# Small digital servo with metal gears

**Who needs it**
- The buyer supplies control linkages to a large manufacturer of radio-controlled models, who reopens the price every year.
- Stripped gears in small servos cause most of their returns, so they want a metal-geared one that drops into existing models.

**Goals**
- Stall torque 0.49 N m, and 60 degrees in 0.14 s, both at 6 V
- Works from 4.8 to 6 V
- 180 degrees of travel for pulses of 500 to 2500 microseconds
- Holds 0.9 kg on an 18 mm arm without a time limit
- No more than 1 degree of free play at the arm when new
- Survives a stall with the link anywhere from 10 to 18 mm from the axis, and being driven to the end of its travel at full torque
- Mass 13 g

**Must fit**
- Cut-out in the model: 24.2 x 12.1 mm
- At most 24 mm below the mounting face and 15 mm above it, without the arm
- Two 2 mm mounting screws, 28.8 mm apart
- Existing arms: 20-tooth spline, 4.9 mm across, held by an M2 screw on the axis
- Receiver plug: three ways at 2.54 mm, in the order ground, supply, pulse

**Use**
- Dry use inside a model; no water rating is asked for

**Volume and cost**
- 50,000 a year
- Mid-priced. Cost matters a good deal, since any saving will be asked for again next year, but not at the expense of the gears.

**Maker**
- A maker of small moulded and geared mechanisms
- Has no gear hob finer than module 0.3
- Cannot hone bores under 3 mm

## Design

## What the arm asks of the inside

- Speed: 60 degrees in 0.14 s is 429 degrees a second, or 71 rpm.
- Stall with the link at 10 mm: 0.49 / 0.010 = 49 N sideways on the spline.
- Lasting load: 0.9 x 9.81 x 0.018 = 0.16 N m, 32% of stall.

The 12.1 mm width is the hard limit. After walls and running clearance, no wheel can be much over 10 mm across.

## Getting 252:1 into a 12 mm width

A brushed motor 10 mm across, with flats 8 mm apart and 15 mm long, fits upright. It gives 3.2 mN m at stall and about 18,000 rpm with the gears on. The speed asks for 18,000 / 71.4 = 252:1.

At module 0.3, a 32-tooth wheel is 9.9 mm across. Four meshes of 7:32, 8:32, 9:31 and 8:32 multiply to 252.

| Choice | Alternative | Why it loses |
|---|---|---|
| Four meshes | Three of 7:32 | Only 96:1; at 0.88 efficiency per mesh the motor would need 7.5 mN m |
| Gears stacked on two axes, 6 mm apart | One axis per gear, in a row | 23.9 mm from motor to output axis, about 33 mm over motor and wheel |
| Ball bearing at the top of the output | Plain bush, 4 mm bore | 124 N x 0.15 x 2 mm = 37 mN m of friction, 8% of stall |
| Output wheel pressed on the shaft | Wheel and spline in one piece | Both are larger than the 4 mm bearing bore, so the bearing could not go on |
| Three case parts | Two shells | Gears lie above the deck and the motor below, so both its faces must be open; a loose deck is a third part anyway |

The top and bottom gears run on a fixed pin at x = -0.6. The centre gear idles on the output shaft's own stem at x = 5.4. The motor stands at x = -6.45.

Pinions of 7 to 9 teeth are shifted outward by 0.55 module and the wheels inward by 0.5. This strengthens the pinions and keeps the wheels to 9.9 mm at most. Contact ratios are 1.23 to 1.34. If the moulded seats lie 0.03 mm too far apart and all play is taken up, I estimate 1.08 in the worst mesh.

## Torque through the train

3.2 mN m x 252 x 0.61 = 0.49 N m. The 0.61 allows about 0.88 for each greased mesh, so there is no margin.

- **Last mesh:** 0.49 / 0.0048 = 102 N on the teeth, or 109 N along the line of pressure. Its face is 2.6 mm wide, and both gears are case-hardened. The earlier faces are 0.6, 0.8 and 1.5 mm.
- **Gear pin:** 1.2 mm, held in the top cover and in the deck. 109 x 5.0 x 1.5 / 6.5 = 126 N mm, over 0.17 mm³, gives 740 MPa. That calls for a hardened dowel.
- **Bearing:** MR84, 140 N static. With the link at 10 mm it takes 49 x 12.6 / 9.1 + 109 x 4.7 / 9.1 = 124 N.
- **Lower end of the shaft:** a 1.32 mm pivot runs in a brass bush, so the sensor below carries no side load.

## Ending the travel

The controller uses 90 degrees each way. A steel finger on the output shaft meets two faces in the top cover at 95 degrees. At stall the finger presses with 0.49 / 0.00423 = 116 N on about 0.98 x 1.8 mm of nylon, or 66 MPa. The plate is 2 mm thick to give that height of contact.

## Pieces at 50,000 a year

| Pieces | Material | Process | What it asks of the shape |
|---|---|---|---|
| Top cover, middle case, bottom cover | PA6-GF30 | Injection moulding | 0.5 degrees of draft, walls mostly 0.7 to 1 mm thick |
| Bottom, centre and top pinion | 16MnCr5 | Turned, hobbed, case-hardened | Teeth run the full length, so the hob runs out |
| Centre and top wheel | 42CrMo4 | Blanked, broached, hobbed, hardened | Flat discs |
| Bottom wheel | Brass C260 | Blanked, broached, hobbed | Same |
| Output wheel | 16MnCr5 | Turned, broached, hobbed, case-hardened, ground | Round corners in the hexagon |
| Output shaft | 42CrMo4 | Cold-headed, hobbed, hardened, ground, nickel-plated | Steps down from the spline, whose pitch (4.61 / 20 = module 0.23) needs a hob that the maker has yet to buy |
| Stop plate | 16MnCr5 | Stamped | One thickness |
| Motor pinion, shaft bush | Brass C360 | Turned; the pinion is also hobbed | Round bores, sized by broach |
| Control board | FR4 | Etched and soldered | Flat, clear of the screw corners |
| Insulating pad | Foam | Die-cut | Flat |

A hob cannot cut a pinion that stands on a larger wheel. In the three compound gears the wheel is therefore pressed onto the turned-down teeth of its pinion. The steel pinions' bores are sized before hardening, since they are too small to hone.

Motor, potentiometer, bearing, gear pin, screws and plugged lead are bought.

## Board, wires and lead

The board lies flat under the motor, which is soldered straight into it by its two tags. Two posts of the middle case back the board's lead end, and a foam pad pushes it up against them. Three short wires run to the potentiometer, whose rotor sits on the flatted tip of the output shaft. Backlash in the gears is thus inside the control loop.

The lead's 1 mm wires are squeezed to 0.75 mm between a notch in the bottom cover and a tongue on the middle case, to keep a pull off the solder; how much this holds is to be tested.

## Built upside down

1. Push the gear pin into the top cover, then the output shaft with its bearing, stop plate and wheel.
2. Add the top, centre and bottom gears, and grease them.
3. Lower the middle case on, with its bush already pressed in.
4. Glue in the potentiometer and the motor; solder board, sensor wires and lead.
5. Fit the bottom cover and drive four 1.2 x 22 screws from below into the top cover.

Taking out the screws gives access to the board, and lifting the middle case off gives access to the gears. The motor is glued and soldered, so it is not a service part.

## Check against the brief

| Target | Verdict |
|---|---|
| 0.49 N m at 6 V | To be tested; the sum just reaches it, so any shortfall calls for a stronger motor |
| 0.14 s per 60 degrees | To be tested; 18,000 / 252 rpm gives 0.14 s at full speed; I estimate 0.003 s more for the run-up, so there is no margin and any shortfall calls for a faster motor |
| 4.8 to 6 V | To be tested; the controller runs from a 3.3 V regulator |
| 180 degrees for 500 to 2500 microseconds | Travel met, 190 between stops; pulse response to be tested, firmware not written |
| 0.9 kg at 18 mm, lasting | To be tested for heat; I estimate 0.7 W in the winding |
| Free play 1 degree | To be tested; about 0.7, but just over 1 with seats 0.03 mm too far apart; so after the first shots the moulds are corrected until that error is at most 0.02 mm, which gives 0.7 + 0.3 x 0.02 / 0.03 = 0.9 |
| Stall with link at 10 to 18 mm | To be tested on the teeth and the shaft; the bearing takes 124 of its 140 N |
| Driven to the end at full torque | To be tested; 66 MPa on the nylon from torque alone; the blow of the running motor on stop and teeth must be added to the sum |
| 13 g | Missed: about 14.4 g before the lead's wires and the board's components |
| Cut-out 24.2 x 12.1 | Met: 23.91 x 11.81 at the widest; the lead's end has to be tipped in first |
| 24 mm below, 15 mm above | Met: 21.2 and 12.9 |
| Mounting screws, arm, plug | Met: 2.1 mm holes 28.8 mm apart; 20 teeth, 4.9 mm across, M2; ground, supply, pulse at 2.54 mm |
| Dry use | Met; there are no seals |
| 50,000 a year, mid-priced | Processes suit the volume; not costed, which must be done before release |

Weak spots:

- **Mass:** case and screws 4.7 g, motor 3.6 g, compound gears with pin 1.8 g, output group 3.3 g, electronics 1.0 g. Module 0.3 in the first meshes is coarser than their loads need. Finer ones would save only part of the 1.8 g and need new hobs, so before release the buyer must say whether a servo of over 14.4 g will do. If not, a saving of at least 1.4 g has to be worked out across gears, case and output group; the model does not have one.
- **Output teeth:** I estimate 2450 MPa of flank pressure at stall, so long stalls will wear them. This stays open: a face wider than 2.6 mm has to be worked out, for which 2.1 mm of height is free.
- **Short arms:** with the link at 8 mm the bearing would reach its static limit, so the data sheet must rule out links nearer than 10 mm.
- **Protection:** there is no fuse or temperature sensor. Firmware is to cut the drive to a third after two seconds blocked. If it hung, a blocked motor would take 6 x 1.2 = 7.2 W and could set the model alight, so a separate watchdog chip on the board has to reset the controller once the firmware has been silent for two seconds at most. During a reset, resistors are to hold both low-side transistors off, which cuts the motor's current; afterwards the drive stays at a third until the supply is switched off. No motor current passes through the chip, so it costs no torque. Neither the chip nor these resistors are in the model's circuit yet. It is to be tested with the firmware halted and the arm blocked. A shorted transistor is not covered; for that a fuse or thermal cut-out in the supply has to be chosen, and its voltage drop taken off the stall torque.

design.py (build123d, millimetres) builds the pieces and their assembly, and ends with product, the parts list, where each made piece names the folder of its shop programs. Its other words: bodies: what moves as one, the first standing still; joins: how the copies of a body hold; joints: a tree, each at 0 in the pose drawn; stops: copies that meet at the end of a range; couples: gears, screws, belts and cables; cables: drawn only; order: each copy with the way it comes from, and how far; show: about six seconds of the product at work; yearly: how many are made in a year; spec: the ratings, loads, sizes and flows of such a product; drives: what moves each axis; tools: tool points with their payload.

FILE: design.py

from math import acos, cos, pi, radians, sin, tan

from build123d import *


# ---- Case, outside
LENGTH, WIDTH, CORNER_R, EDGE_R = 23.8, 11.7, 0.8, 0.3
LOWER_SEAM, UPPER_SEAM, SHOULDER = 6.9, 19.4, 26.4
DRAFT = 0.5
LUG_Z, LUG_T, LUG_SPAN, LUG_R, LUG_EDGE_R = 21.2, 2.4, 32.6, 1.2, 0.15
LUG_PITCH, LUG_HOLE, LUG_SLOT = 28.8, 2.1, 1.1  # for the 2 mm mounting screws of a micro servo bay
SKIRT_X, SKIRT_STEP = 10.6, 0.1  # under the lugs the skirt steps in, where the mould parts
LABEL_X, LABEL_L, LABEL_W, LABEL_R, LABEL_DEPTH = -7.45, 5.8, 9.6, 0.2, 0.15
TOWER_D, TOWER_TOP, LOBE_W, LOBE_BLEND = 11.5, 29.9, 5.8, 0.4
RING_D, RING_TOP, RING_BLEND, CAP_D, CAP_TOP, CAP_BLEND = 9.8, 30.6, 0.15, 2.9, 30.8, 0.3
RELIEF, RELIEF_H, RELIEF_R, RELIEF_EDGE_R = 2.5, 1.2, 1.1, 0.6
SCREW_INSET, SCREW_D, SCREW_L, SCREW_HEAD_D, SCREW_HEAD_H = 1.3, 1.2, 22, 2.3, 1.0
SCREW_PLACES = [(i * (LENGTH / 2 - SCREW_INSET), j * (WIDTH / 2 - SCREW_INSET)) for i in (-1, 1) for j in (-1, 1)]

# ---- Case, inside
WALL, THIN_WALL = 1.0, 0.8  # the thin one lies beside the motor
INSIDE_R, BOSS_BLEND, HOLLOW_R = 0.25, 0.4, 0.7
SCREW_HOLE, PILOT_D, PILOT_DEPTH, BOSS_D = 1.35, 1.0, 4.6, 2.6
SEAT_DEPTH, SEAT_PLAY, NOSE_PLAY = 3.0, 0.1, 0.02  # glue pockets of motor and potentiometer; the motor is centred by its nose
WHEEL_ROOM, TRACK_D, ROOF = 10.3, 10.1, 0.7  # room of the wheels and of the stop finger; the roof lies over the bearing
LIP_H, LIP_T, LIP_PLAY, LEAD_IN = 0.8, 0.8, 0.03, 0.25  # lips that locate the covers; a tight one springs the wall aside
SIDE_LIP_L, SIDE_LIP_PITCH, END_LIP_L = 2.0, 15.8, 5.0
RIB_T, PIN_BOSS_D, PIN_BOSS_H, PIN_CORE_D = 0.7, 3.0, 0.1, 1.7
POST_W, POST_PITCH, POST_PLAY = 1.2, 6.1, 0.05  # two posts aim and back the board's lead end
DECK_Z = UPPER_SEAM - WALL
SEAT_Z = DECK_Z - SEAT_DEPTH

# ---- Gear train: 7:32, 8:32, 9:31 and 8:32 give 252:1
MODULE = 0.3  # in all four meshes, since the finer hobs of the first three are not stocked
PRESSURE_ANGLE, PINION_SHIFT, WHEEL_SHIFT = 20, 0.55, -0.5  # contact ratios of 1.23 to 1.34; 1.08 at least with all plays taken up and the seats 0.03 too far apart
WHEEL_THINNING = 0.03  # leaves a backlash of 0.02 against the pinions
MOTOR_TEETH, PINION_TEETH, WHEEL_TEETH = 7, 8, 32
CENTRE_TEETH, TOP_TEETH = 9, 31  # the centre pinion is the larger one, for the stem that passes through it
PINION_D = {MOTOR_TEETH: 2.94, PINION_TEETH: 3.26, CENTRE_TEETH: 3.57}  # topped to a land of a quarter module
WHEEL_D = {teeth: MODULE * (teeth + 2 + 2 * WHEEL_SHIFT) for teeth in (WHEEL_TEETH, TOP_TEETH)}
LEAF_H, LEAF_PRESS, LEAF_CLEAR = 0.2, 0.01, 0.03  # a wheel grips the flanks of its pinion's turned-down leaves and clears their tips, so the bore keeps its size
BOTTOM_FACE, CENTRE_FACE, TOP_FACE, OUTPUT_FACE = 0.6, 0.8, 1.5, 2.6
WHEEL_GAP, COVER_GAP, END_PLAY, BREAK = 0.25, 0.2, 0.05, 0.1
RUN_PLAY = 0.02  # no bore under 3 can be honed, so the pinions' are sized before hardening, which moves them by about 0.002
THRUST_PLAY = 0.15  # the output's float between the cover and the bush; pushed down, it still leaves the centre gear two end plays
OUTPUT_X = 5.4
PIN_X = OUTPUT_X - MODULE * (PINION_TEETH + WHEEL_TEETH) / 2
MOTOR_X = PIN_X - MODULE * (MOTOR_TEETH + WHEEL_TEETH) / 2
BOTTOM_Z = UPPER_SEAM + PIN_BOSS_H + END_PLAY
CENTRE_Z = BOTTOM_Z + BOTTOM_FACE + WHEEL_GAP
TOP_Z = CENTRE_Z + CENTRE_FACE + WHEEL_GAP
OUTPUT_Z = TOP_Z + TOP_FACE + WHEEL_GAP
CHAMBER_TOP = OUTPUT_Z + OUTPUT_FACE + COVER_GAP
BOTTOM_PINION_L = TOP_Z - END_PLAY - BOTTOM_Z
CENTRE_PINION_L = OUTPUT_Z - THRUST_PLAY - END_PLAY - CENTRE_Z
TOP_PINION_L = CHAMBER_TOP - 2 * END_PLAY - TOP_Z
MOTOR_PINION_L, MOTOR_PINION_BORE, SHAFT_PRESS = 1.6, 1.0, 0.01
PIN_D, PIN_L, PIN_PRESS, PIN_END_PLAY = 1.2, 12, 0.01, 0.3
PIN_Z = CAP_TOP - WALL - PIN_L

# ---- Output
SPLINE_D, SPLINE_TEETH, SPLINE_TOP = 4.9, 20, 34.1  # takes the arms of the 20-tooth micro servo spline
SPLINE_ROOT_D, SPLINE_FLUTE_D, SPLINE_CHAMFER = 4.32, 0.66, 0.3
ARM_SCREW_D, ARM_SINK_D = 2.0, 2.6  # M2
ARM_THREAD_L, ARM_CORE_D, ARM_CORE_L = 4.0, 1.6, 4.8
BEARING_BORE, BEARING_D, BEARING_W, INNER_RING_D = 4.0, 8.0, 2.0, 5.0  # MR84
JOURNAL_D = BEARING_BORE + 0.004  # k5; more would overstretch so thin a ring
BEARING_PLAY, CRUSH, CRUSH_RIB_D, CRUSH_RIBS = 0.02, 0.04, 0.6, 6  # ribs take up the outer ring's play
BEARING_Z = RING_TOP - ROOF - BEARING_W
HEX_AF, HEX_PRESS, HEX_LEAD_IN = 3.2, 0.01, 0.4  # spline and wheel are two pieces so that the hob can run out
HEX_D, HEX_CORNER_R, HEX_KEY = 3.45, 0.4, 1.55  # the shaft's corners clear the rounded ones of the holes; one is cut back, so the stop plate fits one way only
STOP_D, STOP_T, FINGER_W, FINGER_R, STOP_PLAY, STOP_ANGLE = 7.6, 2.0, 3.0, 0.25, 0.04, 95
STOP_Z = OUTPUT_Z + OUTPUT_FACE
HEX_TOP = STOP_Z + STOP_T
BUSH_D, BUSH_BODY_L, BUSH_NOSE_D, BUSH_BORE, BUSH_PRESS = 3.4, 2.0, 1.95, 1.34, 0.03  # the nose passes the bottom wheel
BUSH_Z = UPPER_SEAM - BUSH_BODY_L
BUSH_L = CENTRE_Z - END_PLAY - BUSH_Z
STEM_D, STEM_FILLET, STEM_SINK_D = 1.65, 0.35, 2.1  # the stem carries the centre gear, whose bore is sunk for the fillet
PIVOT_D, PIVOT_L, PIVOT_FILLET = BUSH_BORE - RUN_PLAY, 1.3, 0.05  # the pivot runs in the bush's nose, on which its shoulder takes the thrust
THRUST_Z = BUSH_Z + BUSH_L + THRUST_PLAY
TIP_D, TIP_Z, POINT_D, POINT_L = 1.2, 14.2, 0.6, 0.6  # the tip turns the sensor
FLAT_X, FLAT_L, FLAT_PRESS = 0.35, 2.5, 0.02  # its flat is tight in the rotor, where any play would be dead band

# ---- Motor, sensor and board
MOTOR_D, MOTOR_FLATS, MOTOR_L, MOTOR_SHAFT_D = 10.0, 8.0, 15.0, 1.0
MOTOR_NOSE_D, MOTOR_TAIL_D, MOTOR_BOSS_H, MOTOR_BORE = 4.0, 3.2, 0.6, 6.2
COLLAR_D, STAND_OFF = 4.4, 0.3  # a collar on the motor's plastic end cap keeps the board off the can
TAG_PITCH, TAG_W, TAG_T, TAG_L, TAG_HOLE = 6.4, 0.9, 0.25, 1.7, 1.1
POT_W, POT_H, POT_TAB_W, POT_TAB_X, POT_WELL_D, POT_DISC_H = 8.6, 4.0, 4.4, 5.2, 6.4, 1.0
POT_LUG_X, POT_LUG_L, POT_PITCH, POT_FLOOR, POT_HUB_D, POT_FLOAT = 4.7, 1.8, 1.6, 0.8, 3.0, 0.2
BOARD_L, BOARD_W, BOARD_T, BOARD_END_W, BOARD_NOTCH, BOARD_NOTCH_R = 21.2, 9.2, 0.8, 5.7, 1.1, 0.6
BOARD_TOP = DECK_Z - MOTOR_L - STAND_OFF
BOARD_Z = BOARD_TOP - BOARD_T
BOARD_MOTOR_HOLE, SENSE_X, SENSE_HOLE, SENSE_WIRE_D = 3.3, 7.0, 0.6, 0.6
LEAD_PAD_X, LEAD_PAD_PITCH = 9.3, 1.3
PAD_L, PAD_W, PAD_T, PAD_R, PAD_X = 3.6, 8.0, 2.0, 0.8, 6.4  # squeezed by 35%, the foam covers the sensor wires' joints and holds the board up against its two posts

# ---- Lead
WIRE_D = 1.0
LEAD_Z, LEAD_RISE = BOARD_Z - WIRE_D / 2, 0.5
NOTCH_W, NOTCH_H = 3 * WIRE_D + 0.3, 0.75 * WIRE_D  # the wires are squeezed by a quarter
TONGUE_KEY, TONGUE_PLAY = 0.4, 0.1
COIL_X, COIL_Y, COIL_R, COIL_PITCH = 68.0, -1.9, 14.3, 1.2  # the lead is 250 long and lies coiled
PLUG_L, PLUG_W, PLUG_T, PLUG_PITCH = 14.0, 7.9, 2.6, 2.54  # three-way receiver socket, JR pattern
PLUG_X = COIL_X + 3

UP = (Align.CENTER, Align.CENTER, Align.MIN)


def level(z):
    return Plane.XY.offset(z)


def lean(height):
    """How far a drafted wall moves over a height."""
    return height * tan(radians(DRAFT))


def polar(r, angle):
    return r * cos(angle), r * sin(angle)


def top_edges(builder):
    return builder.faces().filter_by(Plane.XY).sort_by(Axis.Z)[-1].outer_wire().edges()


def drafted(outline, z0, z1, angle=DRAFT, end_r=0):
    """A prism that has the outline's size at z0 and narrows toward z1, where its edges may be rounded."""
    with BuildPart(mode=Mode.PRIVATE) as prism:
        extrude(level(z0) * outline, abs(z1 - z0), (0, 0, z1 - z0))
        draft(prism.faces().filter_by(Plane.XY, reverse=True), level(z0), angle if z1 > z0 else -angle)
        if end_r:
            fillet(prism.faces().filter_by(Plane.XY).sort_by(Axis.Z)[-1 if z1 > z0 else 0].edges(), end_r)
    return prism.part


def turned(profile):
    """A half section of (radius, z) points, to be revolved about z."""
    with BuildSketch(Plane.XZ, mode=Mode.PRIVATE) as section:
        Polygon(*profile, align=None)
    return section.sketch


def tooth_gaps(teeth, shift, backlash, tip_d):
    """The gaps between involute teeth, with a tooth on +x."""
    alpha = radians(PRESSURE_ANGLE)
    base_r, root_r = MODULE * teeth / 2 * cos(alpha), MODULE * (teeth / 2 + shift - 1.25)
    half_tooth = (pi / 2 + 2 * shift * tan(alpha) - backlash / MODULE) / teeth + tan(alpha) - alpha
    radii = [base_r + (tip_d / 2 + 0.01 - base_r) * (k / 4) ** 2 for k in range(5)]
    flank = [(r, pi / teeth - half_tooth + tan(acos(base_r / r)) - acos(base_r / r)) for r in radii]
    with BuildSketch(mode=Mode.PRIVATE) as gap:
        with BuildLine():
            for side in (-1, 1):
                Spline([polar(r, side * angle) for r, angle in flank])
                Line(polar(radii[-1], side * flank[-1][1]), (radii[-1] + MODULE, 0))
            ThreePointArc(polar(base_r, -flank[0][1]), (root_r, 0), polar(base_r, flank[0][1]))
        make_face()
    with BuildSketch(mode=Mode.PRIVATE) as gaps:
        with PolarLocations(0, teeth, start_angle=180 / teeth):
            add(gap.sketch)
    return gaps.sketch


def leaf_seat_d(teeth):
    return MODULE * teeth + LEAF_H


def leaf_bore(teeth):
    """A wheel's bore: a side-fit spline on the turned-down leaves of its pinion."""
    with BuildSketch(mode=Mode.PRIVATE) as bore:
        Circle(leaf_seat_d(teeth) / 2 + LEAF_CLEAR)
        add(tooth_gaps(teeth, PINION_SHIFT, LEAF_PRESS, PINION_D[teeth]), mode=Mode.SUBTRACT)
        Circle(leaf_seat_d(teeth) / 2 - LEAF_H)
    return bore.sketch


def hexagon(play=0.0, keyed=True):
    """The section that carries wheel and stop plate, with round corners; the one toward +x may be cut back as a key."""
    with BuildSketch(mode=Mode.PRIVATE) as section:
        RegularPolygon((HEX_AF + play) / 2, 6, major_radius=False)
        fillet(section.vertices(), HEX_CORNER_R)
        if keyed:
            with Locations((HEX_KEY + play / 2, 0)):
                Rectangle(HEX_AF, HEX_AF, align=(Align.MIN, Align.CENTER), mode=Mode.SUBTRACT)
    return section.sketch


def meshed(wheel_angle, wheel_teeth, teeth, toward):
    """The angle at which a pinion meshes with a wheel, seen from which it lies in the direction toward."""
    return (toward + 180 + 180 / teeth - (wheel_angle - toward) * wheel_teeth / teeth) % 360


def motor_outline(play=0.0):
    with BuildSketch(mode=Mode.PRIVATE) as outline:
        Circle(MOTOR_D / 2 + play)
        Rectangle(MOTOR_FLATS + 2 * play, 2 * MOTOR_D, mode=Mode.INTERSECT)
    return outline.sketch


def pot_outline(play=0.0):
    with BuildSketch(mode=Mode.PRIVATE) as outline:
        RectangleRounded(POT_W + 2 * play, POT_W + 2 * play, 1.0 + play)
        Rectangle(POT_TAB_X + play, POT_TAB_W + 2 * play, align=(Align.MIN, Align.CENTER))
    return outline.sketch


def hollow_outline(grow=0.0):
    """The room inside the two lower case parts; the end wall beside the motor is the thin one."""
    with BuildSketch(mode=Mode.PRIVATE) as outline:
        with Locations(((THIN_WALL - WALL) / 2, 0)):
            RectangleRounded(LENGTH - WALL - THIN_WALL + 2 * grow, WIDTH - 2 * WALL + 2 * grow, HOLLOW_R)
    return outline.sketch


def corners(reach, radius):
    """Four rounded squares that reach in from the corners of the case."""
    with BuildSketch(mode=Mode.PRIVATE) as squares:
        with GridLocations(LENGTH, WIDTH, 2, 2):
            RectangleRounded(2 * reach, 2 * reach, radius)
    return squares.sketch


def keys(pitch):
    """Two diamonds in the middle of the end wall, one on each side of the lead."""
    with BuildSketch(mode=Mode.PRIVATE) as diamonds:
        with Locations(((LENGTH - WALL) / 2, 0)), GridLocations(0, pitch, 1, 2):
            RegularPolygon(TONGUE_KEY, 4)
    return diamonds.sketch


def make_top_cover():
    with BuildPart() as cover:
        # Lugs, each with a hole that a slot opens to the tip
        with BuildSketch(level(LUG_Z)):
            RectangleRounded(LUG_SPAN, WIDTH - 2 * lean(LUG_Z - UPPER_SEAM), LUG_R)
        extrude(amount=LUG_T, taper=DRAFT)
        with BuildSketch(level(LUG_Z)):
            with GridLocations(LUG_PITCH, 0, 2, 1):
                Circle(LUG_HOLE / 2)
            with GridLocations(LUG_SPAN, 0, 2, 1):
                Rectangle(LUG_SPAN - LUG_PITCH, LUG_SLOT)
        extrude(amount=LUG_T, mode=Mode.SUBTRACT)
        fillet(top_edges(cover), LUG_EDGE_R)
        # Body with its label recess and the steps in the skirt
        with BuildSketch(level(UPPER_SEAM)):
            RectangleRounded(LENGTH, WIDTH, CORNER_R)
        extrude(amount=SHOULDER - UPPER_SEAM, taper=DRAFT)
        fillet(top_edges(cover), EDGE_R)
        with BuildSketch(level(SHOULDER)):
            with Locations((LABEL_X, 0)):
                RectangleRounded(LABEL_L, LABEL_W, LABEL_R)
        extrude(amount=-LABEL_DEPTH, mode=Mode.SUBTRACT)
        with BuildSketch(level(UPPER_SEAM)):
            Rectangle(LUG_SPAN, 2 * WIDTH)
            Rectangle(2 * SKIRT_X, 2 * WIDTH, mode=Mode.SUBTRACT)
            RectangleRounded(LENGTH - 2 * SKIRT_STEP, WIDTH - 2 * SKIRT_STEP, CORNER_R, mode=Mode.SUBTRACT)
        extrude(amount=LUG_Z - UPPER_SEAM, mode=Mode.SUBTRACT)
        # Tower with its side lobe, the ring over the bearing and the cap over the gear pin
        with BuildSketch(mode=Mode.PRIVATE) as tower:
            with Locations((OUTPUT_X, 0)):
                Circle(TOWER_D / 2)
            SlotCenterPoint(((PIN_X + OUTPUT_X) / 2, 0), (OUTPUT_X, 0), LOBE_W)
            fillet([v for v in tower.vertices() if PIN_X + 0.1 < v.X < OUTPUT_X], LOBE_BLEND)
        add(drafted(tower.sketch, SHOULDER - EDGE_R, TOWER_TOP))
        fillet(top_edges(cover), EDGE_R)
        for x, r, top, edge, blend in ((OUTPUT_X, RING_D / 2, RING_TOP, LUG_EDGE_R, RING_BLEND), (PIN_X, CAP_D / 2, CAP_TOP, EDGE_R, CAP_BLEND)):
            foot, under = r + blend + BREAK, TOWER_TOP - WALL
            with BuildSketch(Plane.XZ) as pad:
                Polygon((x, under), (x + foot, under), (x + foot, TOWER_TOP), (x + r, TOWER_TOP), (x + r, top), (x, top), align=None)
                fillet(pad.vertices().sort_by_distance((x + r, top))[0], edge)
                fillet(pad.vertices().sort_by_distance((x + r, TOWER_TOP))[0], blend)
            revolve(axis=Axis((x, 0, 0), (0, 0, 1)))
        # Gear chamber between four screw bosses, widened beside the wheels
        with BuildSketch(mode=Mode.PRIVATE) as chamber:
            Rectangle(LENGTH - 2 * (WALL + BOSS_BLEND), WIDTH - 2 * (WALL + BOSS_BLEND))
            add(corners(SCREW_INSET + BOSS_D / 2 + BOSS_BLEND, BOSS_D / 2 + BOSS_BLEND), mode=Mode.SUBTRACT)
            offset(amount=BOSS_BLEND)
        add(drafted(chamber.sketch, UPPER_SEAM, SHOULDER - WALL, end_r=INSIDE_R), mode=Mode.SUBTRACT)
        for x, d, top in ((PIN_X, WHEEL_ROOM, SHOULDER - WALL), (OUTPUT_X, WHEEL_ROOM, CHAMBER_TOP), (PIN_X, LOBE_W - 2 * WALL, CHAMBER_TOP)):
            with Locations((x, 0, UPPER_SEAM)):
                Cone(d / 2, d / 2 - lean(top - UPPER_SEAM), top - UPPER_SEAM, align=UP, mode=Mode.SUBTRACT)
        with Locations(*[(x, y, UPPER_SEAM) for x, y in SCREW_PLACES]):
            Cone(PILOT_D / 2 + lean(PILOT_DEPTH) / 2, PILOT_D / 2 - lean(PILOT_DEPTH) / 2, PILOT_DEPTH, align=UP, mode=Mode.SUBTRACT)
            Cone(SCREW_HOLE / 2, 0, SCREW_HOLE, align=UP, mode=Mode.SUBTRACT)
        # Track of the stop plate's finger, which ends in the two stop faces
        stop, track_top = radians(STOP_ANGLE), HEX_TOP + COVER_GAP
        with BuildSketch(Plane((OUTPUT_X, 0, CHAMBER_TOP))):
            Polygon((0, 0), polar(TOWER_D, -stop), (2 * TOWER_D, 0), polar(TOWER_D, stop), align=None)
            for side in (-1, 1):
                Rectangle(TOWER_D, FINGER_W, side * STOP_ANGLE, align=(Align.MIN, Align.CENTER))
            Circle(TRACK_D / 2, mode=Mode.INTERSECT)
        extrude(amount=track_top - CHAMBER_TOP, mode=Mode.SUBTRACT)
        # Seats of the bearing, with its crush ribs, and of the gear pin, each with a lead-in
        seat = (BEARING_D + BEARING_PLAY) / 2
        with BuildSketch(Plane((OUTPUT_X, 0, CHAMBER_TOP))):
            Circle(seat)
            with PolarLocations((BEARING_D - CRUSH + CRUSH_RIB_D) / 2, CRUSH_RIBS):
                Circle(CRUSH_RIB_D / 2, mode=Mode.SUBTRACT)
        extrude(amount=BEARING_Z + BEARING_W - CHAMBER_TOP, mode=Mode.SUBTRACT)
        with Locations((OUTPUT_X, 0, CHAMBER_TOP)):
            Cone(seat + LEAD_IN, seat, LEAD_IN, align=UP, mode=Mode.SUBTRACT)
            Cylinder(seat + BEARING_PLAY, track_top - CHAMBER_TOP, align=UP, mode=Mode.SUBTRACT)
            Cylinder(SPLINE_D / 2 + 0.15, RING_TOP - CHAMBER_TOP, align=UP, mode=Mode.SUBTRACT)
        with Locations((OUTPUT_X, 0, track_top)):
            Cone(seat + BEARING_PLAY, seat - 2 * CRUSH, 2 * LEAD_IN, align=UP, mode=Mode.SUBTRACT)
        with Locations((PIN_X, 0, CHAMBER_TOP)):
            Cylinder((PIN_D - PIN_PRESS) / 2, PIN_Z + PIN_L - CHAMBER_TOP, align=UP, mode=Mode.SUBTRACT)
            Cone(PIN_D / 2 + LEAD_IN, 0, PIN_D / 2 + LEAD_IN, align=UP, mode=Mode.SUBTRACT)
    return cover.part


def make_middle_case():
    grow = lean(UPPER_SEAM - LOWER_SEAM) / 2
    side, near_end, far_end = WIDTH / 2 - WALL - LIP_PLAY, LENGTH / 2 - WALL - LIP_PLAY, LENGTH / 2 - THIN_WALL - LIP_PLAY
    with BuildPart() as case:
        with BuildSketch(level(LOWER_SEAM)):
            RectangleRounded(LENGTH + 2 * grow, WIDTH + 2 * grow, CORNER_R + grow)
        extrude(amount=UPPER_SEAM - LOWER_SEAM, taper=DRAFT)
        # Room under the deck, widened beside the motor and along the screws
        add(drafted(hollow_outline(grow), LOWER_SEAM, SEAT_Z), mode=Mode.SUBTRACT)
        with Locations((MOTOR_X, 0)):
            add(drafted(motor_outline(SEAT_PLAY + lean(SEAT_Z - LOWER_SEAM)), LOWER_SEAM, SEAT_Z), mode=Mode.SUBTRACT)
        # Two cores beside the gear pin, which keep the walls even
        with BuildSketch(level(SEAT_Z)) as cores:
            with Locations((OUTPUT_X - POT_W / 2 - THIN_WALL, 0)):
                Rectangle(MOTOR_D / 2, WIDTH - 2 * WALL, align=(Align.MAX, Align.CENTER))
            Rectangle(LENGTH, PIN_BOSS_D, mode=Mode.SUBTRACT)
            with Locations((MOTOR_X, 0)):
                add(motor_outline(THIN_WALL), mode=Mode.SUBTRACT)
            fillet([v for v in cores.vertices() if abs(v.Y) < PIN_BOSS_D or abs(v.Y) > side], INSIDE_R)
        extrude(amount=SEAT_DEPTH, mode=Mode.SUBTRACT)
        # Ribs that run on past the seam as lips for the bottom cover
        with BuildSketch(mode=Mode.PRIVATE) as ribs:
            with Locations((PIN_X, 0)), GridLocations(0, 2 * side, 1, 2):
                Rectangle(RIB_T, 2 * LIP_T)
            with Locations((near_end, 0)), GridLocations(0, POST_PITCH, 1, 2):
                Rectangle(2 * LIP_T, POST_W)
            with Locations((-far_end, 0)):
                Rectangle(2 * (far_end + MOTOR_X - MOTOR_FLATS / 2 - 2 * SEAT_PLAY), 2 * WALL)
            Rectangle(LENGTH - WALL, WIDTH - WALL, mode=Mode.INTERSECT)
        for rib in ribs.faces():
            add(drafted(rib, LOWER_SEAM, DECK_Z, -DRAFT))
        with BuildSketch(level(LOWER_SEAM)):
            add(ribs.sketch)
            add(hollow_outline(-LIP_PLAY), mode=Mode.INTERSECT)
            Rectangle(LENGTH, WIDTH, align=(Align.MIN, Align.CENTER), mode=Mode.SUBTRACT)
        extrude(amount=-LIP_H)
        # The two ribs at the lead end run on as posts, whose stepped feet straddle the board's end and stand on it
        with BuildPart():
            for j in (-1, 1):
                with BuildSketch(mode=Mode.PRIVATE) as post:
                    with Locations((near_end, j * POST_PITCH / 2)):
                        Rectangle(LIP_T, POST_W, align=(Align.MAX, Align.CENTER))
                add(drafted(post.sketch, LOWER_SEAM, BOARD_Z))
            jaw = BOARD_END_W / 2 + POST_PLAY
            with BuildSketch(Plane.YZ):
                Polygon((0, BOARD_Z), (jaw + LEAD_IN, BOARD_Z), (jaw, BOARD_Z + LEAD_IN), (jaw, BOARD_TOP), (0, BOARD_TOP), align=None)
                mirror(about=Plane.YZ)
            extrude(amount=LENGTH / 2, mode=Mode.SUBTRACT)
        # Tongue that closes the lead's notch and pinches the lead; its V edges run in the notch's grooves
        with BuildSketch(mode=Mode.PRIVATE) as tongue:
            with Locations((LENGTH / 2, 0)):
                Rectangle(WALL - grow, NOTCH_W - 2 * TONGUE_PLAY, align=(Align.MAX, Align.CENTER))
            add(keys(NOTCH_W - 2 * TONGUE_PLAY))
        add(drafted(tongue.sketch, LOWER_SEAM, LEAD_Z + NOTCH_H / 2))
        # Pockets of the motor and the potentiometer, and a core under the gear pin
        with BuildSketch(level(SEAT_Z)):
            with Locations((MOTOR_X, 0)):
                add(motor_outline(SEAT_PLAY))
            with Locations((OUTPUT_X, 0)):
                add(pot_outline(SEAT_PLAY))
        extrude(amount=SEAT_DEPTH, mode=Mode.SUBTRACT)
        with Locations((PIN_X, 0, SEAT_Z)):
            Cylinder(PIN_CORE_D / 2, PIN_Z - PIN_END_PLAY - WALL - SEAT_Z, align=UP, mode=Mode.SUBTRACT)
        # Deck: bosses and holes for the motor's nose, the gear pin, the bush and the screws
        with Locations((OUTPUT_X, 0, BUSH_Z - THIN_WALL)):
            Cylinder(BUSH_D / 2 + WALL, DECK_Z - BUSH_Z + THIN_WALL, align=UP)
            Cylinder(TIP_D / 2 + 0.25, THIN_WALL, align=UP, mode=Mode.SUBTRACT)
        with Locations((PIN_X, 0, UPPER_SEAM)):
            Cylinder(PIN_BOSS_D / 2, PIN_BOSS_H, align=UP)
        for x, d, floor, top in ((PIN_X, PIN_D, PIN_Z - PIN_END_PLAY, UPPER_SEAM + PIN_BOSS_H), (OUTPUT_X, BUSH_D - BUSH_PRESS, BUSH_Z, UPPER_SEAM)):
            with Locations((x, 0, top)):
                CounterSinkHole(d / 2, d / 2 + 0.15, top - floor, 90)
        with Locations((MOTOR_X, 0, DECK_Z)):
            Cylinder((MOTOR_NOSE_D + NOSE_PLAY) / 2, WALL, align=UP, mode=Mode.SUBTRACT)
        with Locations(*[(x, y, LOWER_SEAM) for x, y in SCREW_PLACES]):
            Cone(SCREW_HOLE / 2 + 2 * grow, SCREW_HOLE / 2, UPPER_SEAM - LOWER_SEAM, align=UP, mode=Mode.SUBTRACT)
        # Lips for the top cover
        with BuildSketch(level(UPPER_SEAM)):
            with GridLocations(SIDE_LIP_PITCH, 2 * side - LIP_T, 2, 2):
                Rectangle(SIDE_LIP_L, LIP_T)
            with GridLocations(2 * near_end - LIP_T, 0, 2, 1):
                Rectangle(LIP_T, END_LIP_L)
        extrude(amount=LIP_H)
        chamfer(case.edges().group_by(Axis.Z)[-1], LEAD_IN)
    return case.part


def make_bottom_cover():
    screw_seat = RELIEF_H + WALL
    with BuildPart() as cover:
        with BuildSketch(mode=Mode.PRIVATE) as outline:
            RectangleRounded(LENGTH, WIDTH, CORNER_R)
        add(drafted(outline.sketch, LOWER_SEAM, 0))
        # Corner reliefs for the screw heads, rounded into the base
        extrude(corners(RELIEF, RELIEF_R), RELIEF_H, mode=Mode.SUBTRACT)
        base = cover.faces().sort_by(Axis.Z)[0]
        fillet([e for e in base.edges() if e.length < RELIEF], RELIEF_EDGE_R)
        # Room for the board and the motor's end, with a lead-in at the rim and a seat over each relief
        with BuildPart(mode=Mode.SUBTRACT):
            add(drafted(hollow_outline(), LOWER_SEAM, WALL, end_r=INSIDE_R))
            add(drafted(hollow_outline(0.15), LOWER_SEAM, LOWER_SEAM - LIP_H / 2, 30))
            with Locations((MOTOR_X, 0)):
                add(drafted(motor_outline(SEAT_PLAY + lean(LOWER_SEAM - BOARD_Z)), LOWER_SEAM, BOARD_Z))
            extrude(corners(RELIEF + WALL, RELIEF_R + WALL), screw_seat, mode=Mode.SUBTRACT)
        with Locations(*[(x, y, RELIEF_H) for x, y in SCREW_PLACES]):
            Cone(SCREW_HOLE / 2, SCREW_HOLE / 2 + lean(LOWER_SEAM - RELIEF_H), LOWER_SEAM - RELIEF_H, align=UP, mode=Mode.SUBTRACT)
        # Notch for the lead
        with BuildSketch(mode=Mode.PRIVATE) as notch:
            with Locations(((LENGTH - WALL) / 2, 0)):
                Rectangle(2 * WALL, NOTCH_W)
            add(keys(NOTCH_W))
        add(drafted(notch.sketch, LOWER_SEAM, LEAD_Z - NOTCH_H / 2), mode=Mode.SUBTRACT)
    return cover.part


def pinion(teeth, length, seat):
    """A pinion whose lower end is turned down as the seat of its wheel."""
    tip, leaf = PINION_D[teeth] / 2, leaf_seat_d(teeth) / 2
    with BuildPart(mode=Mode.PRIVATE) as gear:
        revolve(turned([(0, 0), (leaf - BREAK, 0), (leaf, BREAK), (leaf, seat), (tip, seat), (tip, length - BREAK), (tip - BREAK, length), (0, length)]), Axis.Z)
        extrude(tooth_gaps(teeth, PINION_SHIFT, 0, PINION_D[teeth]), length, mode=Mode.SUBTRACT)
    return gear.part


def make_bottom_pinion():
    with BuildPart() as gear:
        add(pinion(PINION_TEETH, BOTTOM_PINION_L, BOTTOM_FACE))
        Hole((PIN_D + RUN_PLAY) / 2)
    return gear.part


def make_centre_pinion():
    with BuildPart() as gear:
        add(pinion(CENTRE_TEETH, CENTRE_PINION_L, CENTRE_FACE))
        with Locations((0, 0, CENTRE_PINION_L)):
            CounterSinkHole((STEM_D + RUN_PLAY) / 2, STEM_SINK_D / 2, CENTRE_PINION_L, 90)
    return gear.part


def make_top_pinion():
    with BuildPart() as gear:
        add(pinion(PINION_TEETH, TOP_PINION_L, TOP_FACE))
        Hole((PIN_D + RUN_PLAY) / 2)
    return gear.part


def make_motor_pinion():
    with BuildPart() as gear:
        Cylinder(PINION_D[MOTOR_TEETH] / 2, MOTOR_PINION_L, align=UP)
        chamfer(gear.edges().filter_by(GeomType.CIRCLE), BREAK)
        extrude(tooth_gaps(MOTOR_TEETH, PINION_SHIFT, 0, PINION_D[MOTOR_TEETH]), MOTOR_PINION_L, mode=Mode.SUBTRACT)
        Hole(MOTOR_PINION_BORE / 2)
    return gear.part


def wheel(teeth, face, leaves):
    """The wheel of a compound gear."""
    with BuildPart() as gear:
        Cylinder(WHEEL_D[teeth] / 2, face, align=UP)
        extrude(tooth_gaps(teeth, WHEEL_SHIFT, WHEEL_THINNING, WHEEL_D[teeth]), face, mode=Mode.SUBTRACT)
        extrude(leaf_bore(leaves), face, mode=Mode.SUBTRACT)
    return gear.part


def make_bottom_wheel():
    return wheel(WHEEL_TEETH, BOTTOM_FACE, PINION_TEETH)


def make_centre_wheel():
    return wheel(WHEEL_TEETH, CENTRE_FACE, CENTRE_TEETH)


def make_top_wheel():
    return wheel(TOP_TEETH, TOP_FACE, PINION_TEETH)


def make_output_wheel():
    """With a lead-in for the shaft's hexagon."""
    with BuildPart() as gear:
        Cylinder(WHEEL_D[WHEEL_TEETH] / 2, OUTPUT_FACE, align=UP)
        chamfer(gear.edges().filter_by(GeomType.CIRCLE), BREAK)
        extrude(tooth_gaps(WHEEL_TEETH, WHEEL_SHIFT, WHEEL_THINNING, WHEEL_D[WHEEL_TEETH]), OUTPUT_FACE, mode=Mode.SUBTRACT)
        extrude(hexagon(-HEX_PRESS, keyed=False), OUTPUT_FACE, mode=Mode.SUBTRACT)
        with Locations((0, 0, OUTPUT_FACE)):
            CounterSinkHole(HEX_AF / 2 - BREAK, HEX_AF / 2 + 0.3, OUTPUT_FACE, 90)
    return gear.part


def make_stop_plate():
    """Keyed on the hexagon between wheel and journal, with its finger on the side of the sensor's flat; the finger meets the top cover flat on."""
    with BuildPart() as plate:
        with BuildSketch() as outline:
            Rectangle(TRACK_D, FINGER_W, align=(Align.MIN, Align.CENTER))
            Circle(WHEEL_D[WHEEL_TEETH] / 2, mode=Mode.INTERSECT)
            Circle(STOP_D / 2)
            fillet([v for v in outline.vertices() if 0 < v.X < STOP_D / 2 and abs(v.Y) > BREAK], FINGER_R)
            add(hexagon(STOP_PLAY), mode=Mode.SUBTRACT)
        extrude(amount=STOP_T)
    return plate.part


def make_output_shaft():
    """From the top: spline, bearing journal, hexagon for stop plate and wheel, stem for the centre gear, pivot, and the sensor's tip with its flat."""
    head_z, pivot_z = BEARING_Z + BEARING_W, THRUST_Z - PIVOT_L
    tip, pivot, stem, spline = TIP_D / 2, PIVOT_D / 2, STEM_D / 2, SPLINE_D / 2
    with BuildPart() as shaft:
        with BuildSketch(Plane.XZ) as section:
            Polygon((0, TIP_Z), (POINT_D / 2, TIP_Z), (tip, TIP_Z + POINT_L), (tip, pivot_z - LEAD_IN), (pivot, pivot_z), (pivot, THRUST_Z), (stem, THRUST_Z), (stem, OUTPUT_Z),
                    (HEX_AF / 2 - BREAK, OUTPUT_Z), (HEX_D / 2, OUTPUT_Z + HEX_LEAD_IN), (HEX_D / 2, HEX_TOP), (BEARING_BORE / 2 - BREAK, HEX_TOP), (JOURNAL_D / 2, BEARING_Z),
                    (JOURNAL_D / 2, head_z), (spline, head_z), (spline, SPLINE_TOP - SPLINE_CHAMFER), (spline - SPLINE_CHAMFER, SPLINE_TOP), (0, SPLINE_TOP), align=None)
            fillet(section.vertices().sort_by_distance((stem, OUTPUT_Z))[0], STEM_FILLET)
            fillet(section.vertices().sort_by_distance((pivot, THRUST_Z))[0], PIVOT_FILLET)
        revolve(axis=Axis.Z)
        with BuildSketch(level(head_z)):
            with PolarLocations((SPLINE_ROOT_D + SPLINE_FLUTE_D) / 2, SPLINE_TEETH):
                Circle(SPLINE_FLUTE_D / 2)
        extrude(amount=SPLINE_TOP - head_z, mode=Mode.SUBTRACT)
        with BuildSketch(level(OUTPUT_Z)):
            Circle(BEARING_BORE)
            add(hexagon(), mode=Mode.SUBTRACT)
        extrude(amount=HEX_TOP - OUTPUT_Z, mode=Mode.SUBTRACT)
        with Locations((FLAT_X, 0, TIP_Z)):
            Box(TIP_D, TIP_D, FLAT_L, align=(Align.MIN, Align.CENTER, Align.MIN), mode=Mode.SUBTRACT)
        with Locations((0, 0, SPLINE_TOP)):
            CounterSinkHole(ARM_SCREW_D / 2, ARM_SINK_D / 2, ARM_THREAD_L, 90)
            Hole(ARM_CORE_D / 2, ARM_CORE_L)
    return shaft.part


def make_shaft_bush():
    """The output shaft's lower bearing and thrust seat: its body is knurled, and the centre gear stands on the rim of its nose."""
    with BuildPart() as bush:
        Cylinder(BUSH_D / 2, BUSH_BODY_L, align=UP)
        chamfer(bush.edges().sort_by(Axis.Z)[0], 0.2)
        Cylinder(BUSH_NOSE_D / 2, BUSH_L, align=UP)
        with Locations((0, 0, BUSH_L)):
            CounterSinkHole(BUSH_BORE / 2, BUSH_BORE / 2 + PIVOT_FILLET, BUSH_L, 90)
    return bush.part


def make_control_board():
    with BuildPart() as board:
        with BuildSketch():
            Rectangle(BOARD_L, BOARD_W)
            with GridLocations(BOARD_L, BOARD_W, 2, 2):
                RectangleRounded(2 * BOARD_NOTCH, BOARD_W - BOARD_END_W, BOARD_NOTCH_R, mode=Mode.SUBTRACT)
        extrude(amount=BOARD_T)
        with Locations((MOTOR_X, 0)):
            Hole(BOARD_MOTOR_HOLE / 2)
            with GridLocations(0, TAG_PITCH, 1, 2):
                Hole(TAG_HOLE / 2)
        with Locations((SENSE_X, 0)), GridLocations(0, POT_PITCH, 1, 3):
            Hole(SENSE_HOLE / 2)
    return board.part


def make_insulating_pad():
    with BuildPart() as pad:
        with BuildSketch():
            RectangleRounded(PAD_L, PAD_W, PAD_R)
        extrude(amount=PAD_T)
    return pad.part


# ---- Bought parts


def make_motor():
    """Can with its magnets, and a plastic end cap with collar and tags; the front face lies at z = 0."""
    with BuildPart() as motor:
        extrude(motor_outline(), -MOTOR_L)
        fillet(top_edges(motor), 0.4)
        Cylinder(MOTOR_NOSE_D / 2, MOTOR_BOSS_H, align=UP)
        with Locations((0, 0, -MOTOR_L - STAND_OFF)):
            Cylinder(COLLAR_D / 2, STAND_OFF, align=UP)
            Cylinder(MOTOR_TAIL_D / 2, MOTOR_BOSS_H, align=(Align.CENTER, Align.CENTER, Align.MAX))
        with Locations((0, 0, -MOTOR_L - TAG_L)), GridLocations(0, TAG_PITCH, 1, 2):
            Box(TAG_W, TAG_T, TAG_L, align=UP)
        with Locations((0, 0, 1.2 - MOTOR_L)):
            Cylinder(MOTOR_BORE / 2, MOTOR_L - 2, align=UP, mode=Mode.SUBTRACT)
        with Locations((0, 0, MOTOR_BOSS_H)):
            Hole((MOTOR_SHAFT_D + RUN_PLAY) / 2, MOTOR_L + MOTOR_BOSS_H)
    return motor.part


def make_motor_rotor():
    """Shaft, commutator and three-pole armature; the knurl under the pinion is drawn as a plain oversize."""
    with BuildPart() as rotor:
        with BuildSketch(level(4.2 - MOTOR_L)):
            Circle(MOTOR_BORE / 2 - 0.2)
            with PolarLocations(MOTOR_BORE / 2, 3):
                Rectangle(3.0, 0.7, mode=Mode.SUBTRACT)
        extrude(amount=9.0)
        with Locations((0, 0, 1.25 - MOTOR_L)):
            Cylinder(1.0, MOTOR_L - 2.1, align=UP)
        with Locations((0, 0, 0.05 - MOTOR_L)):
            Cylinder(MOTOR_SHAFT_D / 2, MOTOR_L + WALL - 0.05, align=UP)
        with Locations((0, 0, WALL)):
            Cylinder((MOTOR_SHAFT_D + SHAFT_PRESS) / 2, MOTOR_PINION_L, align=UP)
        chamfer(top_edges(rotor), BREAK)
    return rotor.part


def make_potentiometer():
    """Body with its well for the rotor, and three lugs under the tab that keys it."""
    with BuildPart() as body:
        extrude(pot_outline(), -POT_H)
        chamfer(top_edges(body), 0.3)
        Hole(POT_WELL_D / 2, POT_H - POT_FLOOR)
        Hole(POT_HUB_D / 2)
        with Locations((POT_LUG_X, 0, -POT_H - POT_LUG_L)), GridLocations(0, POT_PITCH, 1, 3):
            Box(TAG_T, TAG_W, POT_LUG_L, align=UP)
    return body.part


def make_pot_rotor():
    """Wiper carrier with a D hole and a lead-in for the shaft's tip."""
    top = POT_FLOOR + POT_FLOAT + POT_DISC_H - POT_H
    with BuildPart() as rotor:
        with Locations((0, 0, -POT_H)):
            Cylinder((POT_HUB_D - BREAK) / 2, POT_FLOOR + POT_FLOAT, align=UP)
        with Locations((0, 0, top - POT_DISC_H)):
            Cylinder(POT_WELL_D / 2 - BREAK, POT_DISC_H, align=UP)
        with BuildSketch():
            Circle(TIP_D / 2)
            with Locations((FLAT_X - FLAT_PRESS, 0)):
                Rectangle(TIP_D, TIP_D, align=(Align.MIN, Align.CENTER), mode=Mode.SUBTRACT)
        extrude(amount=-POT_H, mode=Mode.SUBTRACT)
        with Locations((0, 0, top - 2 * LEAD_IN)):
            Cone(POINT_D / 2, POINT_D / 2 + 2 * LEAD_IN, 2 * LEAD_IN, align=UP, mode=Mode.SUBTRACT)
    return rotor.part


def make_inner_ring():
    with BuildPart() as ring:
        Cylinder(INNER_RING_D / 2, BEARING_W, align=UP)
        Hole(BEARING_BORE / 2)
    return ring.part


def make_outer_ring():
    """With the band of balls and cage, which lies back from both faces."""
    band, race, outside, back = INNER_RING_D / 2 + 0.03, BEARING_D / 2 - 0.4, BEARING_D / 2, 0.25
    with BuildPart() as ring:
        revolve(turned([(band, back), (race, back), (race, 0), (outside, 0), (outside, BEARING_W), (race, BEARING_W), (race, BEARING_W - back), (band, BEARING_W - back)]), Axis.Z)
        chamfer(ring.edges().filter_by(GeomType.CIRCLE).group_by(SortBy.RADIUS)[-1], BREAK)
    return ring.part


def make_gear_pin():
    with BuildPart() as pin:
        Cylinder(PIN_D / 2, PIN_L, align=UP)
        chamfer(pin.edges().filter_by(GeomType.CIRCLE), BREAK)
    return pin.part


def make_case_screw():
    with BuildPart() as screw:
        Cylinder(SCREW_HEAD_D / 2, SCREW_HEAD_H, align=UP)
        fillet(top_edges(screw), 0.45)
        revolve(turned([(0, -SCREW_L), (0.1, -SCREW_L), (SCREW_D / 2, 1 - SCREW_L), (SCREW_D / 2, 0), (0, 0)]), Axis.Z)
        with BuildSketch(level(SCREW_HEAD_H)):
            Rectangle(1.3, 0.3)
            Rectangle(0.3, 1.3)
        extrude(amount=-0.6, mode=Mode.SUBTRACT)
    return screw.part


def make_plug():
    """Shell with two polarising bevels; the wires enter at x = 0."""
    with BuildPart() as shell:
        Box(PLUG_L, PLUG_W, PLUG_T, align=(Align.MIN, Align.CENTER, Align.MIN))
        chamfer(shell.edges().filter_by(Axis.X).group_by(Axis.Z)[-1], 0.5)
        with BuildSketch(Plane.YZ):
            with Locations((0, PLUG_T / 2)), GridLocations(PLUG_PITCH, 0, 3, 1):
                Rectangle(1.6, 1.6)
        extrude(amount=PLUG_L - 1, mode=Mode.SUBTRACT)
        with Locations((PLUG_L, 0, PLUG_T / 2)), GridLocations(0, PLUG_PITCH, 1, 3):
            Box(2, 0.9, 0.9, mode=Mode.SUBTRACT)
        with Locations((PLUG_L - 5.5, 0, PLUG_T)), GridLocations(0, PLUG_PITCH, 1, 3):
            Box(3, 1.2, PLUG_T, mode=Mode.SUBTRACT)
    return shell.part


def make_contact():
    """Crimp barrel and socket for a 0.64 square pin."""
    with BuildPart() as contact:
        Box(PLUG_L - 3, 1.6, 1.6, align=(Align.MIN, Align.CENTER, Align.CENTER))
        Box(2 * PLUG_L, 0.64, 0.64, mode=Mode.SUBTRACT)
        Box(6, WIRE_D, WIRE_D, mode=Mode.SUBTRACT)
    return contact.part


def lead_wire(k):
    """One wire of the lead, k places from the middle: it leaves flat, turns on edge, and winds inward to the plug."""
    y, on_edge = k * WIRE_D, (1.5 + k) * WIRE_D
    way = [((LEAD_PAD_X, k * LEAD_PAD_PITCH, LEAD_Z), (1, 0, 0)), ((LENGTH / 2 + 0.5, y, LEAD_Z), (1, 0, 0)), ((16, y, LEAD_Z + LEAD_RISE), (1, 0, -0.05)),
           ((21, y, LEAD_Z), (1, 0, -0.05)), ((30, 0.7 * y, 1.6 + 0.7 * y), (1, -0.07 * k, 0.07 * k)), ((39, 0.5, on_edge), (1, 0, 0)), ((50, 0.3, on_edge), (1, 0.15, 0))]
    for degree in range(225, 991, 45):
        r, a = COIL_R - COIL_PITCH * (degree - 225) / 360, radians(degree)
        way.append(((COIL_X + r * cos(a), COIL_Y - r * sin(a), on_edge), (-sin(a), -cos(a), 0)))
    way_y = COIL_Y + k * PLUG_PITCH
    turn_r = (COIL_Y + r - way_y) / 2
    way += [((PLUG_X - 1 + turn_r, way_y + turn_r, on_edge), (0, -1, 0)), ((PLUG_X, way_y, PLUG_T / 2), (-1, 0, 0)), ((PLUG_X - 4, way_y, PLUG_T / 2), (-1, 0, 0))]
    return [["case", list(at), list(heading)] for at, heading in way]


def sense_wire(k):
    """From a lug of the potentiometer, in a slack loop, down into the board."""
    r, y, x0, z0, z1 = 2.1, k * POT_PITCH, OUTPUT_X + POT_LUG_X, DECK_Z - POT_H - POT_LUG_L, BOARD_TOP
    way = [((x0, y, z0), (0, 0, -1)), ((x0 - r, y, z0 - r - 0.4), (-1, 0, 0)), ((SENSE_X - r, y, z0 - r - 0.4), (-1, 0, 0)),
           ((SENSE_X - 2 * r, y, z0 - 2 * r - 0.5), (0, 0, -1)), ((SENSE_X - r, y, z1 + r + 0.2), (1, 0, 0)), ((SENSE_X, y, z1), (0, 0, -1))]
    return [["case", list(at), list(heading)] for at, heading in way]

if __name__ == "__main__":
    top_angle = meshed(0, WHEEL_TEETH, PINION_TEETH, 180)
    centre_angle = meshed(top_angle, TOP_TEETH, CENTRE_TEETH, 0)
    bottom_angle = meshed(centre_angle, WHEEL_TEETH, PINION_TEETH, 180)
    motor_angle = meshed(bottom_angle, WHEEL_TEETH, MOTOR_TEETH, 180)
    screw, contact = make_case_screw(), make_contact()
    plug_place = Location((PLUG_X, COIL_Y, 0), 180)
    assembly = Compound(children=[
        Location() * make_middle_case(),  # Middle case-1
        Location() * make_top_cover(),  # Top cover-1
        Location() * make_bottom_cover(),  # Bottom cover-1
        *[Location((x, y, RELIEF_H), (180, 0, 0)) * screw for x, y in SCREW_PLACES],  # Case screw
        Location((MOTOR_X, 0, DECK_Z)) * make_motor(),  # Motor-1
        Location((MOTOR_X, 0, DECK_Z)) * make_motor_rotor(),  # Motor rotor-1
        Location((MOTOR_X, 0, UPPER_SEAM), motor_angle) * make_motor_pinion(),  # Motor pinion-1
        Location((PIN_X, 0, PIN_Z)) * make_gear_pin(),  # Gear pin-1
        Location((PIN_X, 0, BOTTOM_Z), bottom_angle) * make_bottom_pinion(),  # Bottom pinion-1
        Location((PIN_X, 0, BOTTOM_Z), bottom_angle) * make_bottom_wheel(),  # Bottom wheel-1
        Location((OUTPUT_X, 0, CENTRE_Z), centre_angle) * make_centre_pinion(),  # Centre pinion-1
        Location((OUTPUT_X, 0, CENTRE_Z), centre_angle) * make_centre_wheel(),  # Centre wheel-1
        Location((PIN_X, 0, TOP_Z), top_angle) * make_top_pinion(),  # Top pinion-1
        Location((PIN_X, 0, TOP_Z), top_angle) * make_top_wheel(),  # Top wheel-1
        Location((OUTPUT_X, 0, OUTPUT_Z)) * make_output_wheel(),  # Output wheel-1
        Location((OUTPUT_X, 0, 0)) * make_output_shaft(),  # Output shaft-1
        Location((OUTPUT_X, 0, STOP_Z)) * make_stop_plate(),  # Stop plate-1
        Location((OUTPUT_X, 0, BEARING_Z)) * make_inner_ring(),  # Bearing inner ring-1
        Location((OUTPUT_X, 0, BEARING_Z)) * make_outer_ring(),  # Bearing outer ring-1
        Location((OUTPUT_X, 0, BUSH_Z)) * make_shaft_bush(),  # Shaft bush-1
        Location((OUTPUT_X, 0, DECK_Z)) * make_potentiometer(),  # Potentiometer-1
        Location((OUTPUT_X, 0, DECK_Z)) * make_pot_rotor(),  # Potentiometer rotor-1
        Location((0, 0, BOARD_Z)) * make_control_board(),  # Control board-1
        Location((PAD_X, 0, WALL)) * make_insulating_pad(),  # Insulating pad-1
        plug_place * make_plug(),  # Plug-1
        *[plug_place * Location((2, k * PLUG_PITCH, PLUG_T / 2)) * contact for k in (-1, 0, 1)],  # Plug contact
    ])

CASE = {"material": "PA6-GF30", "finish": "#2b292b plastic"}
HARD = {"material": "case-hardening steel 16MnCr5", "finish": "steel"}
TOUGH = {"material": "alloy steel 42CrMo4", "finish": "steel"}
MOTOR = "brushed DC motor 10 x 8 x 15, neodymium magnets, plastic end cap, 6 V, 19000 rpm, 3.2 mN m and 1.2 A at stall"
POT = "potentiometer 5k linear, 220 degrees, hollow rotor"
BEARING = "ball bearing MR84 4 x 8 x 2, open, 140 N static"
PLUG = "servo plug, 3-way 2.54 socket with crimp contacts, 3 A"
STAGE = -WHEEL_TEETH / PINION_TEETH

product = {
    "name": "Digital micro servo with metal gears",
    "yearly": 50000,
    "pieces": {
        "Top cover": {"folder": "top_cover", **CASE},
        "Middle case": {"folder": "middle_case", **CASE},
        "Bottom cover": {"folder": "bottom_cover", **CASE},
        "Motor pinion": {"folder": "motor_pinion", "material": "brass C360", "finish": "brass"},
        "Bottom pinion": {"folder": "bottom_pinion", **HARD},
        "Centre pinion": {"folder": "centre_pinion", **HARD},
        "Top pinion": {"folder": "top_pinion", **HARD},
        "Bottom wheel": {"folder": "bottom_wheel", "material": "brass C260", "finish": "brass"},
        "Centre wheel": {"folder": "centre_wheel", **TOUGH},
        "Top wheel": {"folder": "top_wheel", **TOUGH},
        "Output wheel": {"folder": "output_wheel", **HARD},
        "Output shaft": {"folder": "output_shaft", "material": "alloy steel 42CrMo4", "finish": "nickel"},
        "Stop plate": {"folder": "stop_plate", "material": "case-hardening steel 16MnCr5", "finish": "steel"},
        "Shaft bush": {"folder": "shaft_bush", "material": "brass C360", "finish": "brass"},
        "Control board": {"folder": "control_board", "material": "FR4", "finish": "green"},
        "Insulating pad": {"folder": "insulating_pad", "material": "foam", "finish": "dark grey foam"},
        # The grams of the bought parts are estimates for their sizes
        "Case screw": {"bought": f"TAPPING {SCREW_D}x{SCREW_L}", "finish": "nickel"},
        "Gear pin": {"bought": f"dowel pin {PIN_D} x {PIN_L}, hardened to 60 HRC and ground", "material": "bearing steel 100Cr6", "finish": "steel", "grams": 0.11},
        "Motor": {"bought": MOTOR, "material": "steel", "finish": "zinc steel", "grams": 2.4},
        "Motor rotor": {"bought": MOTOR, "material": "steel", "finish": "copper", "grams": 1.1},
        "Potentiometer": {"bought": POT, "material": "PBT-GF30", "finish": "#6fbf5a plastic", "grams": 0.35},
        "Potentiometer rotor": {"bought": POT, "material": "acetal (POM)", "finish": "black plastic", "grams": 0.06},
        "Bearing inner ring": {"bought": BEARING, "material": "bearing steel 100Cr6", "finish": "steel", "grams": 0.1},
        "Bearing outer ring": {"bought": BEARING, "material": "bearing steel 100Cr6", "finish": "steel", "grams": 0.27},
        "Plug": {"bought": PLUG, "material": "PA6", "finish": "black plastic", "grams": 0.2},
        "Plug contact": {"bought": PLUG, "material": "brass C260", "finish": "gold", "grams": 0.04},
    },
    "bodies": {
        "case": ["Middle case-1"],
        "output": ["Output shaft-1", "Output wheel-1", "Stop plate-1", "Bearing inner ring-1", "Potentiometer rotor-1"],
        "top gear": ["Top pinion-1", "Top wheel-1"],
        "centre gear": ["Centre pinion-1", "Centre wheel-1"],
        "bottom gear": ["Bottom pinion-1", "Bottom wheel-1"],
        "rotor": ["Motor rotor-1", "Motor pinion-1"],
    },
    "joins": [
        ["Motor pinion-1", "Motor rotor-1", "press"],
        ["Bottom wheel-1", "Bottom pinion-1", "press"],
        ["Centre wheel-1", "Centre pinion-1", "press"],
        ["Top wheel-1", "Top pinion-1", "press"],
        ["Output wheel-1", "Output shaft-1", "press"],
        ["Bearing inner ring-1", "Output shaft-1", "press"],
        ["Bearing outer ring-1", "Top cover-1", "press"],  # a thumb's push into the ribs; the roof and the shaft's thrust shoulder shut it in
        ["Gear pin-1", "Top cover-1", "press"],  # only a push fit; its two blind holes shut it in
        ["Shaft bush-1", "Middle case-1", "press"],  # on its knurl
        ["Motor-1", "Middle case-1", "glue"],
        ["Potentiometer-1", "Middle case-1", "glue"],  # centred by the shaft's tip while the glue sets
        ["Control board-1", "Motor-1", "solder"],
        ["Insulating pad-1", "Bottom cover-1", "glue"],  # self-adhesive
    ],
    "joints": [
        # From stop to stop; the controller uses 90 to each side, and brakes the motor from full speed in about 1 degree.
        {"name": "output", "type": "hinge", "on": "case", "moves": "output", "at": [OUTPUT_X, 0, BEARING_Z], "axis": [0, 0, 1], "range": [-STOP_ANGLE, STOP_ANGLE]},
        {"name": "top gear", "type": "hinge", "on": "case", "moves": "top gear", "at": [PIN_X, 0, TOP_Z], "axis": [0, 0, 1]},
        # This gear runs on the output shaft's stem, whose axis is the case's
        {"name": "centre gear", "type": "hinge", "on": "case", "moves": "centre gear", "at": [OUTPUT_X, 0, CENTRE_Z], "axis": [0, 0, 1]},
        {"name": "bottom gear", "type": "hinge", "on": "case", "moves": "bottom gear", "at": [PIN_X, 0, BOTTOM_Z], "axis": [0, 0, 1]},
        {"name": "rotor", "type": "hinge", "on": "case", "moves": "rotor", "at": [MOTOR_X, 0, DECK_Z], "axis": [0, 0, 1]},
    ],
    "stops": [{"joint": "output", "at": side * STOP_ANGLE, "between": ["Stop plate-1", "Top cover-1"]} for side in (-1, 1)],
    "couples": [
        {"follows": "top gear", "drive": "output", "ratio": STAGE, "between": ["Top pinion-1", "Output wheel-1"]},
        {"follows": "centre gear", "drive": "top gear", "ratio": -TOP_TEETH / CENTRE_TEETH, "between": ["Centre pinion-1", "Top wheel-1"]},
        {"follows": "bottom gear", "drive": "centre gear", "ratio": STAGE, "between": ["Bottom pinion-1", "Centre wheel-1"]},
        {"follows": "rotor", "drive": "bottom gear", "ratio": -WHEEL_TEETH / MOTOR_TEETH, "between": ["Motor pinion-1", "Bottom wheel-1"]},
    ],
    # 3.2 mN m x 252, at an efficiency of 0.61 in the worst tooth position, give 0.49 N m at stall, a third of it lasting; 18000 rpm under the gears' drag give 430 degrees a second.
    "drives": [{"joint": "output", "by": ["Motor-1", "Motor rotor-1"], "rated": 0.16, "peak": 0.49, "speed": 430, "brake": False}],
    "tools": [{"on": "Output shaft-1", "at": [OUTPUT_X, 0, SPLINE_TOP], "payload_kg": 0.9}],
    # Rails: VM, 4.8 to 6 V from the receiver by the red wire and back by the brown one, 10 mA idle and 1.2 A at stall; 3.3 V from regulator U2, 10 mA.
    # Motor: bridge Q1 to Q4 on VM, 12 A parts, each gate from a pin of U1; its two tags are soldered into the board. Pulse: by the orange wire and R1 to U1.
    # Potentiometer: three short wires, for 3.3 V, ground and the wiper to U1's analogue input. There is no brake and no stop button.
    # U1 keeps a high side on and chops the other low side at 30 kHz, so the current freewheels (0.7 W in the winding at the lasting torque); it drops to a third after two seconds blocked.
    "cables": [
        *[{"d": WIRE_D, "finish": colour, "through": lead_wire(k)} for k, colour in ((1, "#6b3a2e plastic"), (0, "#d42a32 plastic"), (-1, "#f08a1e plastic"))],
        *[{"d": SENSE_WIRE_D, "finish": "red plastic", "through": sense_wire(k)} for k in (-1, 0, 1)],
    ],
    "order": [
        {"group": "motor", "steps": [{"put": ["Motor-1", "Motor rotor-1"]}, {"put": ["Motor pinion-1"], "from": [0, 0, 1], "travel": 4}]},
        *[{"group": f"{name.lower()} gear", "steps": [{"put": [f"{name} pinion-1"]}, {"put": [f"{name} wheel-1"], "from": [0, 0, -1], "travel": 4}]} for name in ("Bottom", "Centre", "Top")],
        {"group": "output", "steps": [
            {"put": ["Output shaft-1"]},
            {"put": ["Bearing inner ring-1", "Bearing outer ring-1"], "from": [0, 0, -1], "travel": 17},
            {"put": ["Stop plate-1"], "from": [0, 0, -1], "travel": 17},
            {"put": ["Output wheel-1"], "from": [0, 0, -1], "travel": 17}]},
        {"group": "middle", "steps": [{"put": ["Middle case-1"]}, {"put": ["Shaft bush-1"], "from": [0, 0, 1], "travel": 5}]},
        {"group": "bottom", "steps": [{"put": ["Bottom cover-1"]}, {"put": ["Insulating pad-1"], "from": [0, 0, 1], "travel": 8}]},
        # The servo is built upside down in its top cover, so that each gear finds its axle standing and all comes from one side.
        {"put": ["Top cover-1"]},
        {"put": ["Gear pin-1"], "from": [0, 0, -1], "travel": 13},
        {"put": ["@output"], "from": [0, 0, -1], "travel": 20},  # with the finger at neutral
        {"put": ["@top gear"], "from": [0, 0, -1], "travel": 14},
        {"put": ["@centre gear"], "from": [0, 0, -1], "travel": 14},
        {"put": ["@bottom gear"], "from": [0, 0, -1], "travel": 14},  # teeth and bores are then greased
        {"put": ["@middle"], "from": [0, 0, -1], "travel": 10},
        {"put": ["Potentiometer-1", "Potentiometer rotor-1"], "from": [0, 0, -1], "travel": 18},  # the shaft's flat shows through the rotor's hole
        {"put": ["@motor"], "from": [0, 0, -1], "travel": 21},
        {"put": ["Control board-1"], "from": [0, 0, -1], "travel": 26},
        # The plug comes crimped on its lead, whose free ends are soldered to the board here, as are the sensor's wires
        {"put": ["Plug-1", "Plug contact-1", "Plug contact-2", "Plug contact-3"], "from": [0, 0, -1], "travel": 10},
        {"put": ["@bottom"], "from": [0, 0, -1], "travel": 40},
        {"put": [f"Case screw-{n}" for n in range(1, 5)], "from": [0, 0, -1], "travel": 60},
    ],
    "show": [{"move": {"output": 90}, "seconds": 1.2}, {"move": {"output": -90}, "seconds": 2}, {"move": {"output": 45}, "seconds": 1.5}, {"move": {"output": 0}, "seconds": 1}],
    "spec": {"grams": 13, "volts": 6, "mates": [["Top cover-1", f"holes {LUG_PITCH}"], ["Output shaft-1", "M2"]], "loads": [{"joint": "output", "newton_metres": 0.49}]},
}
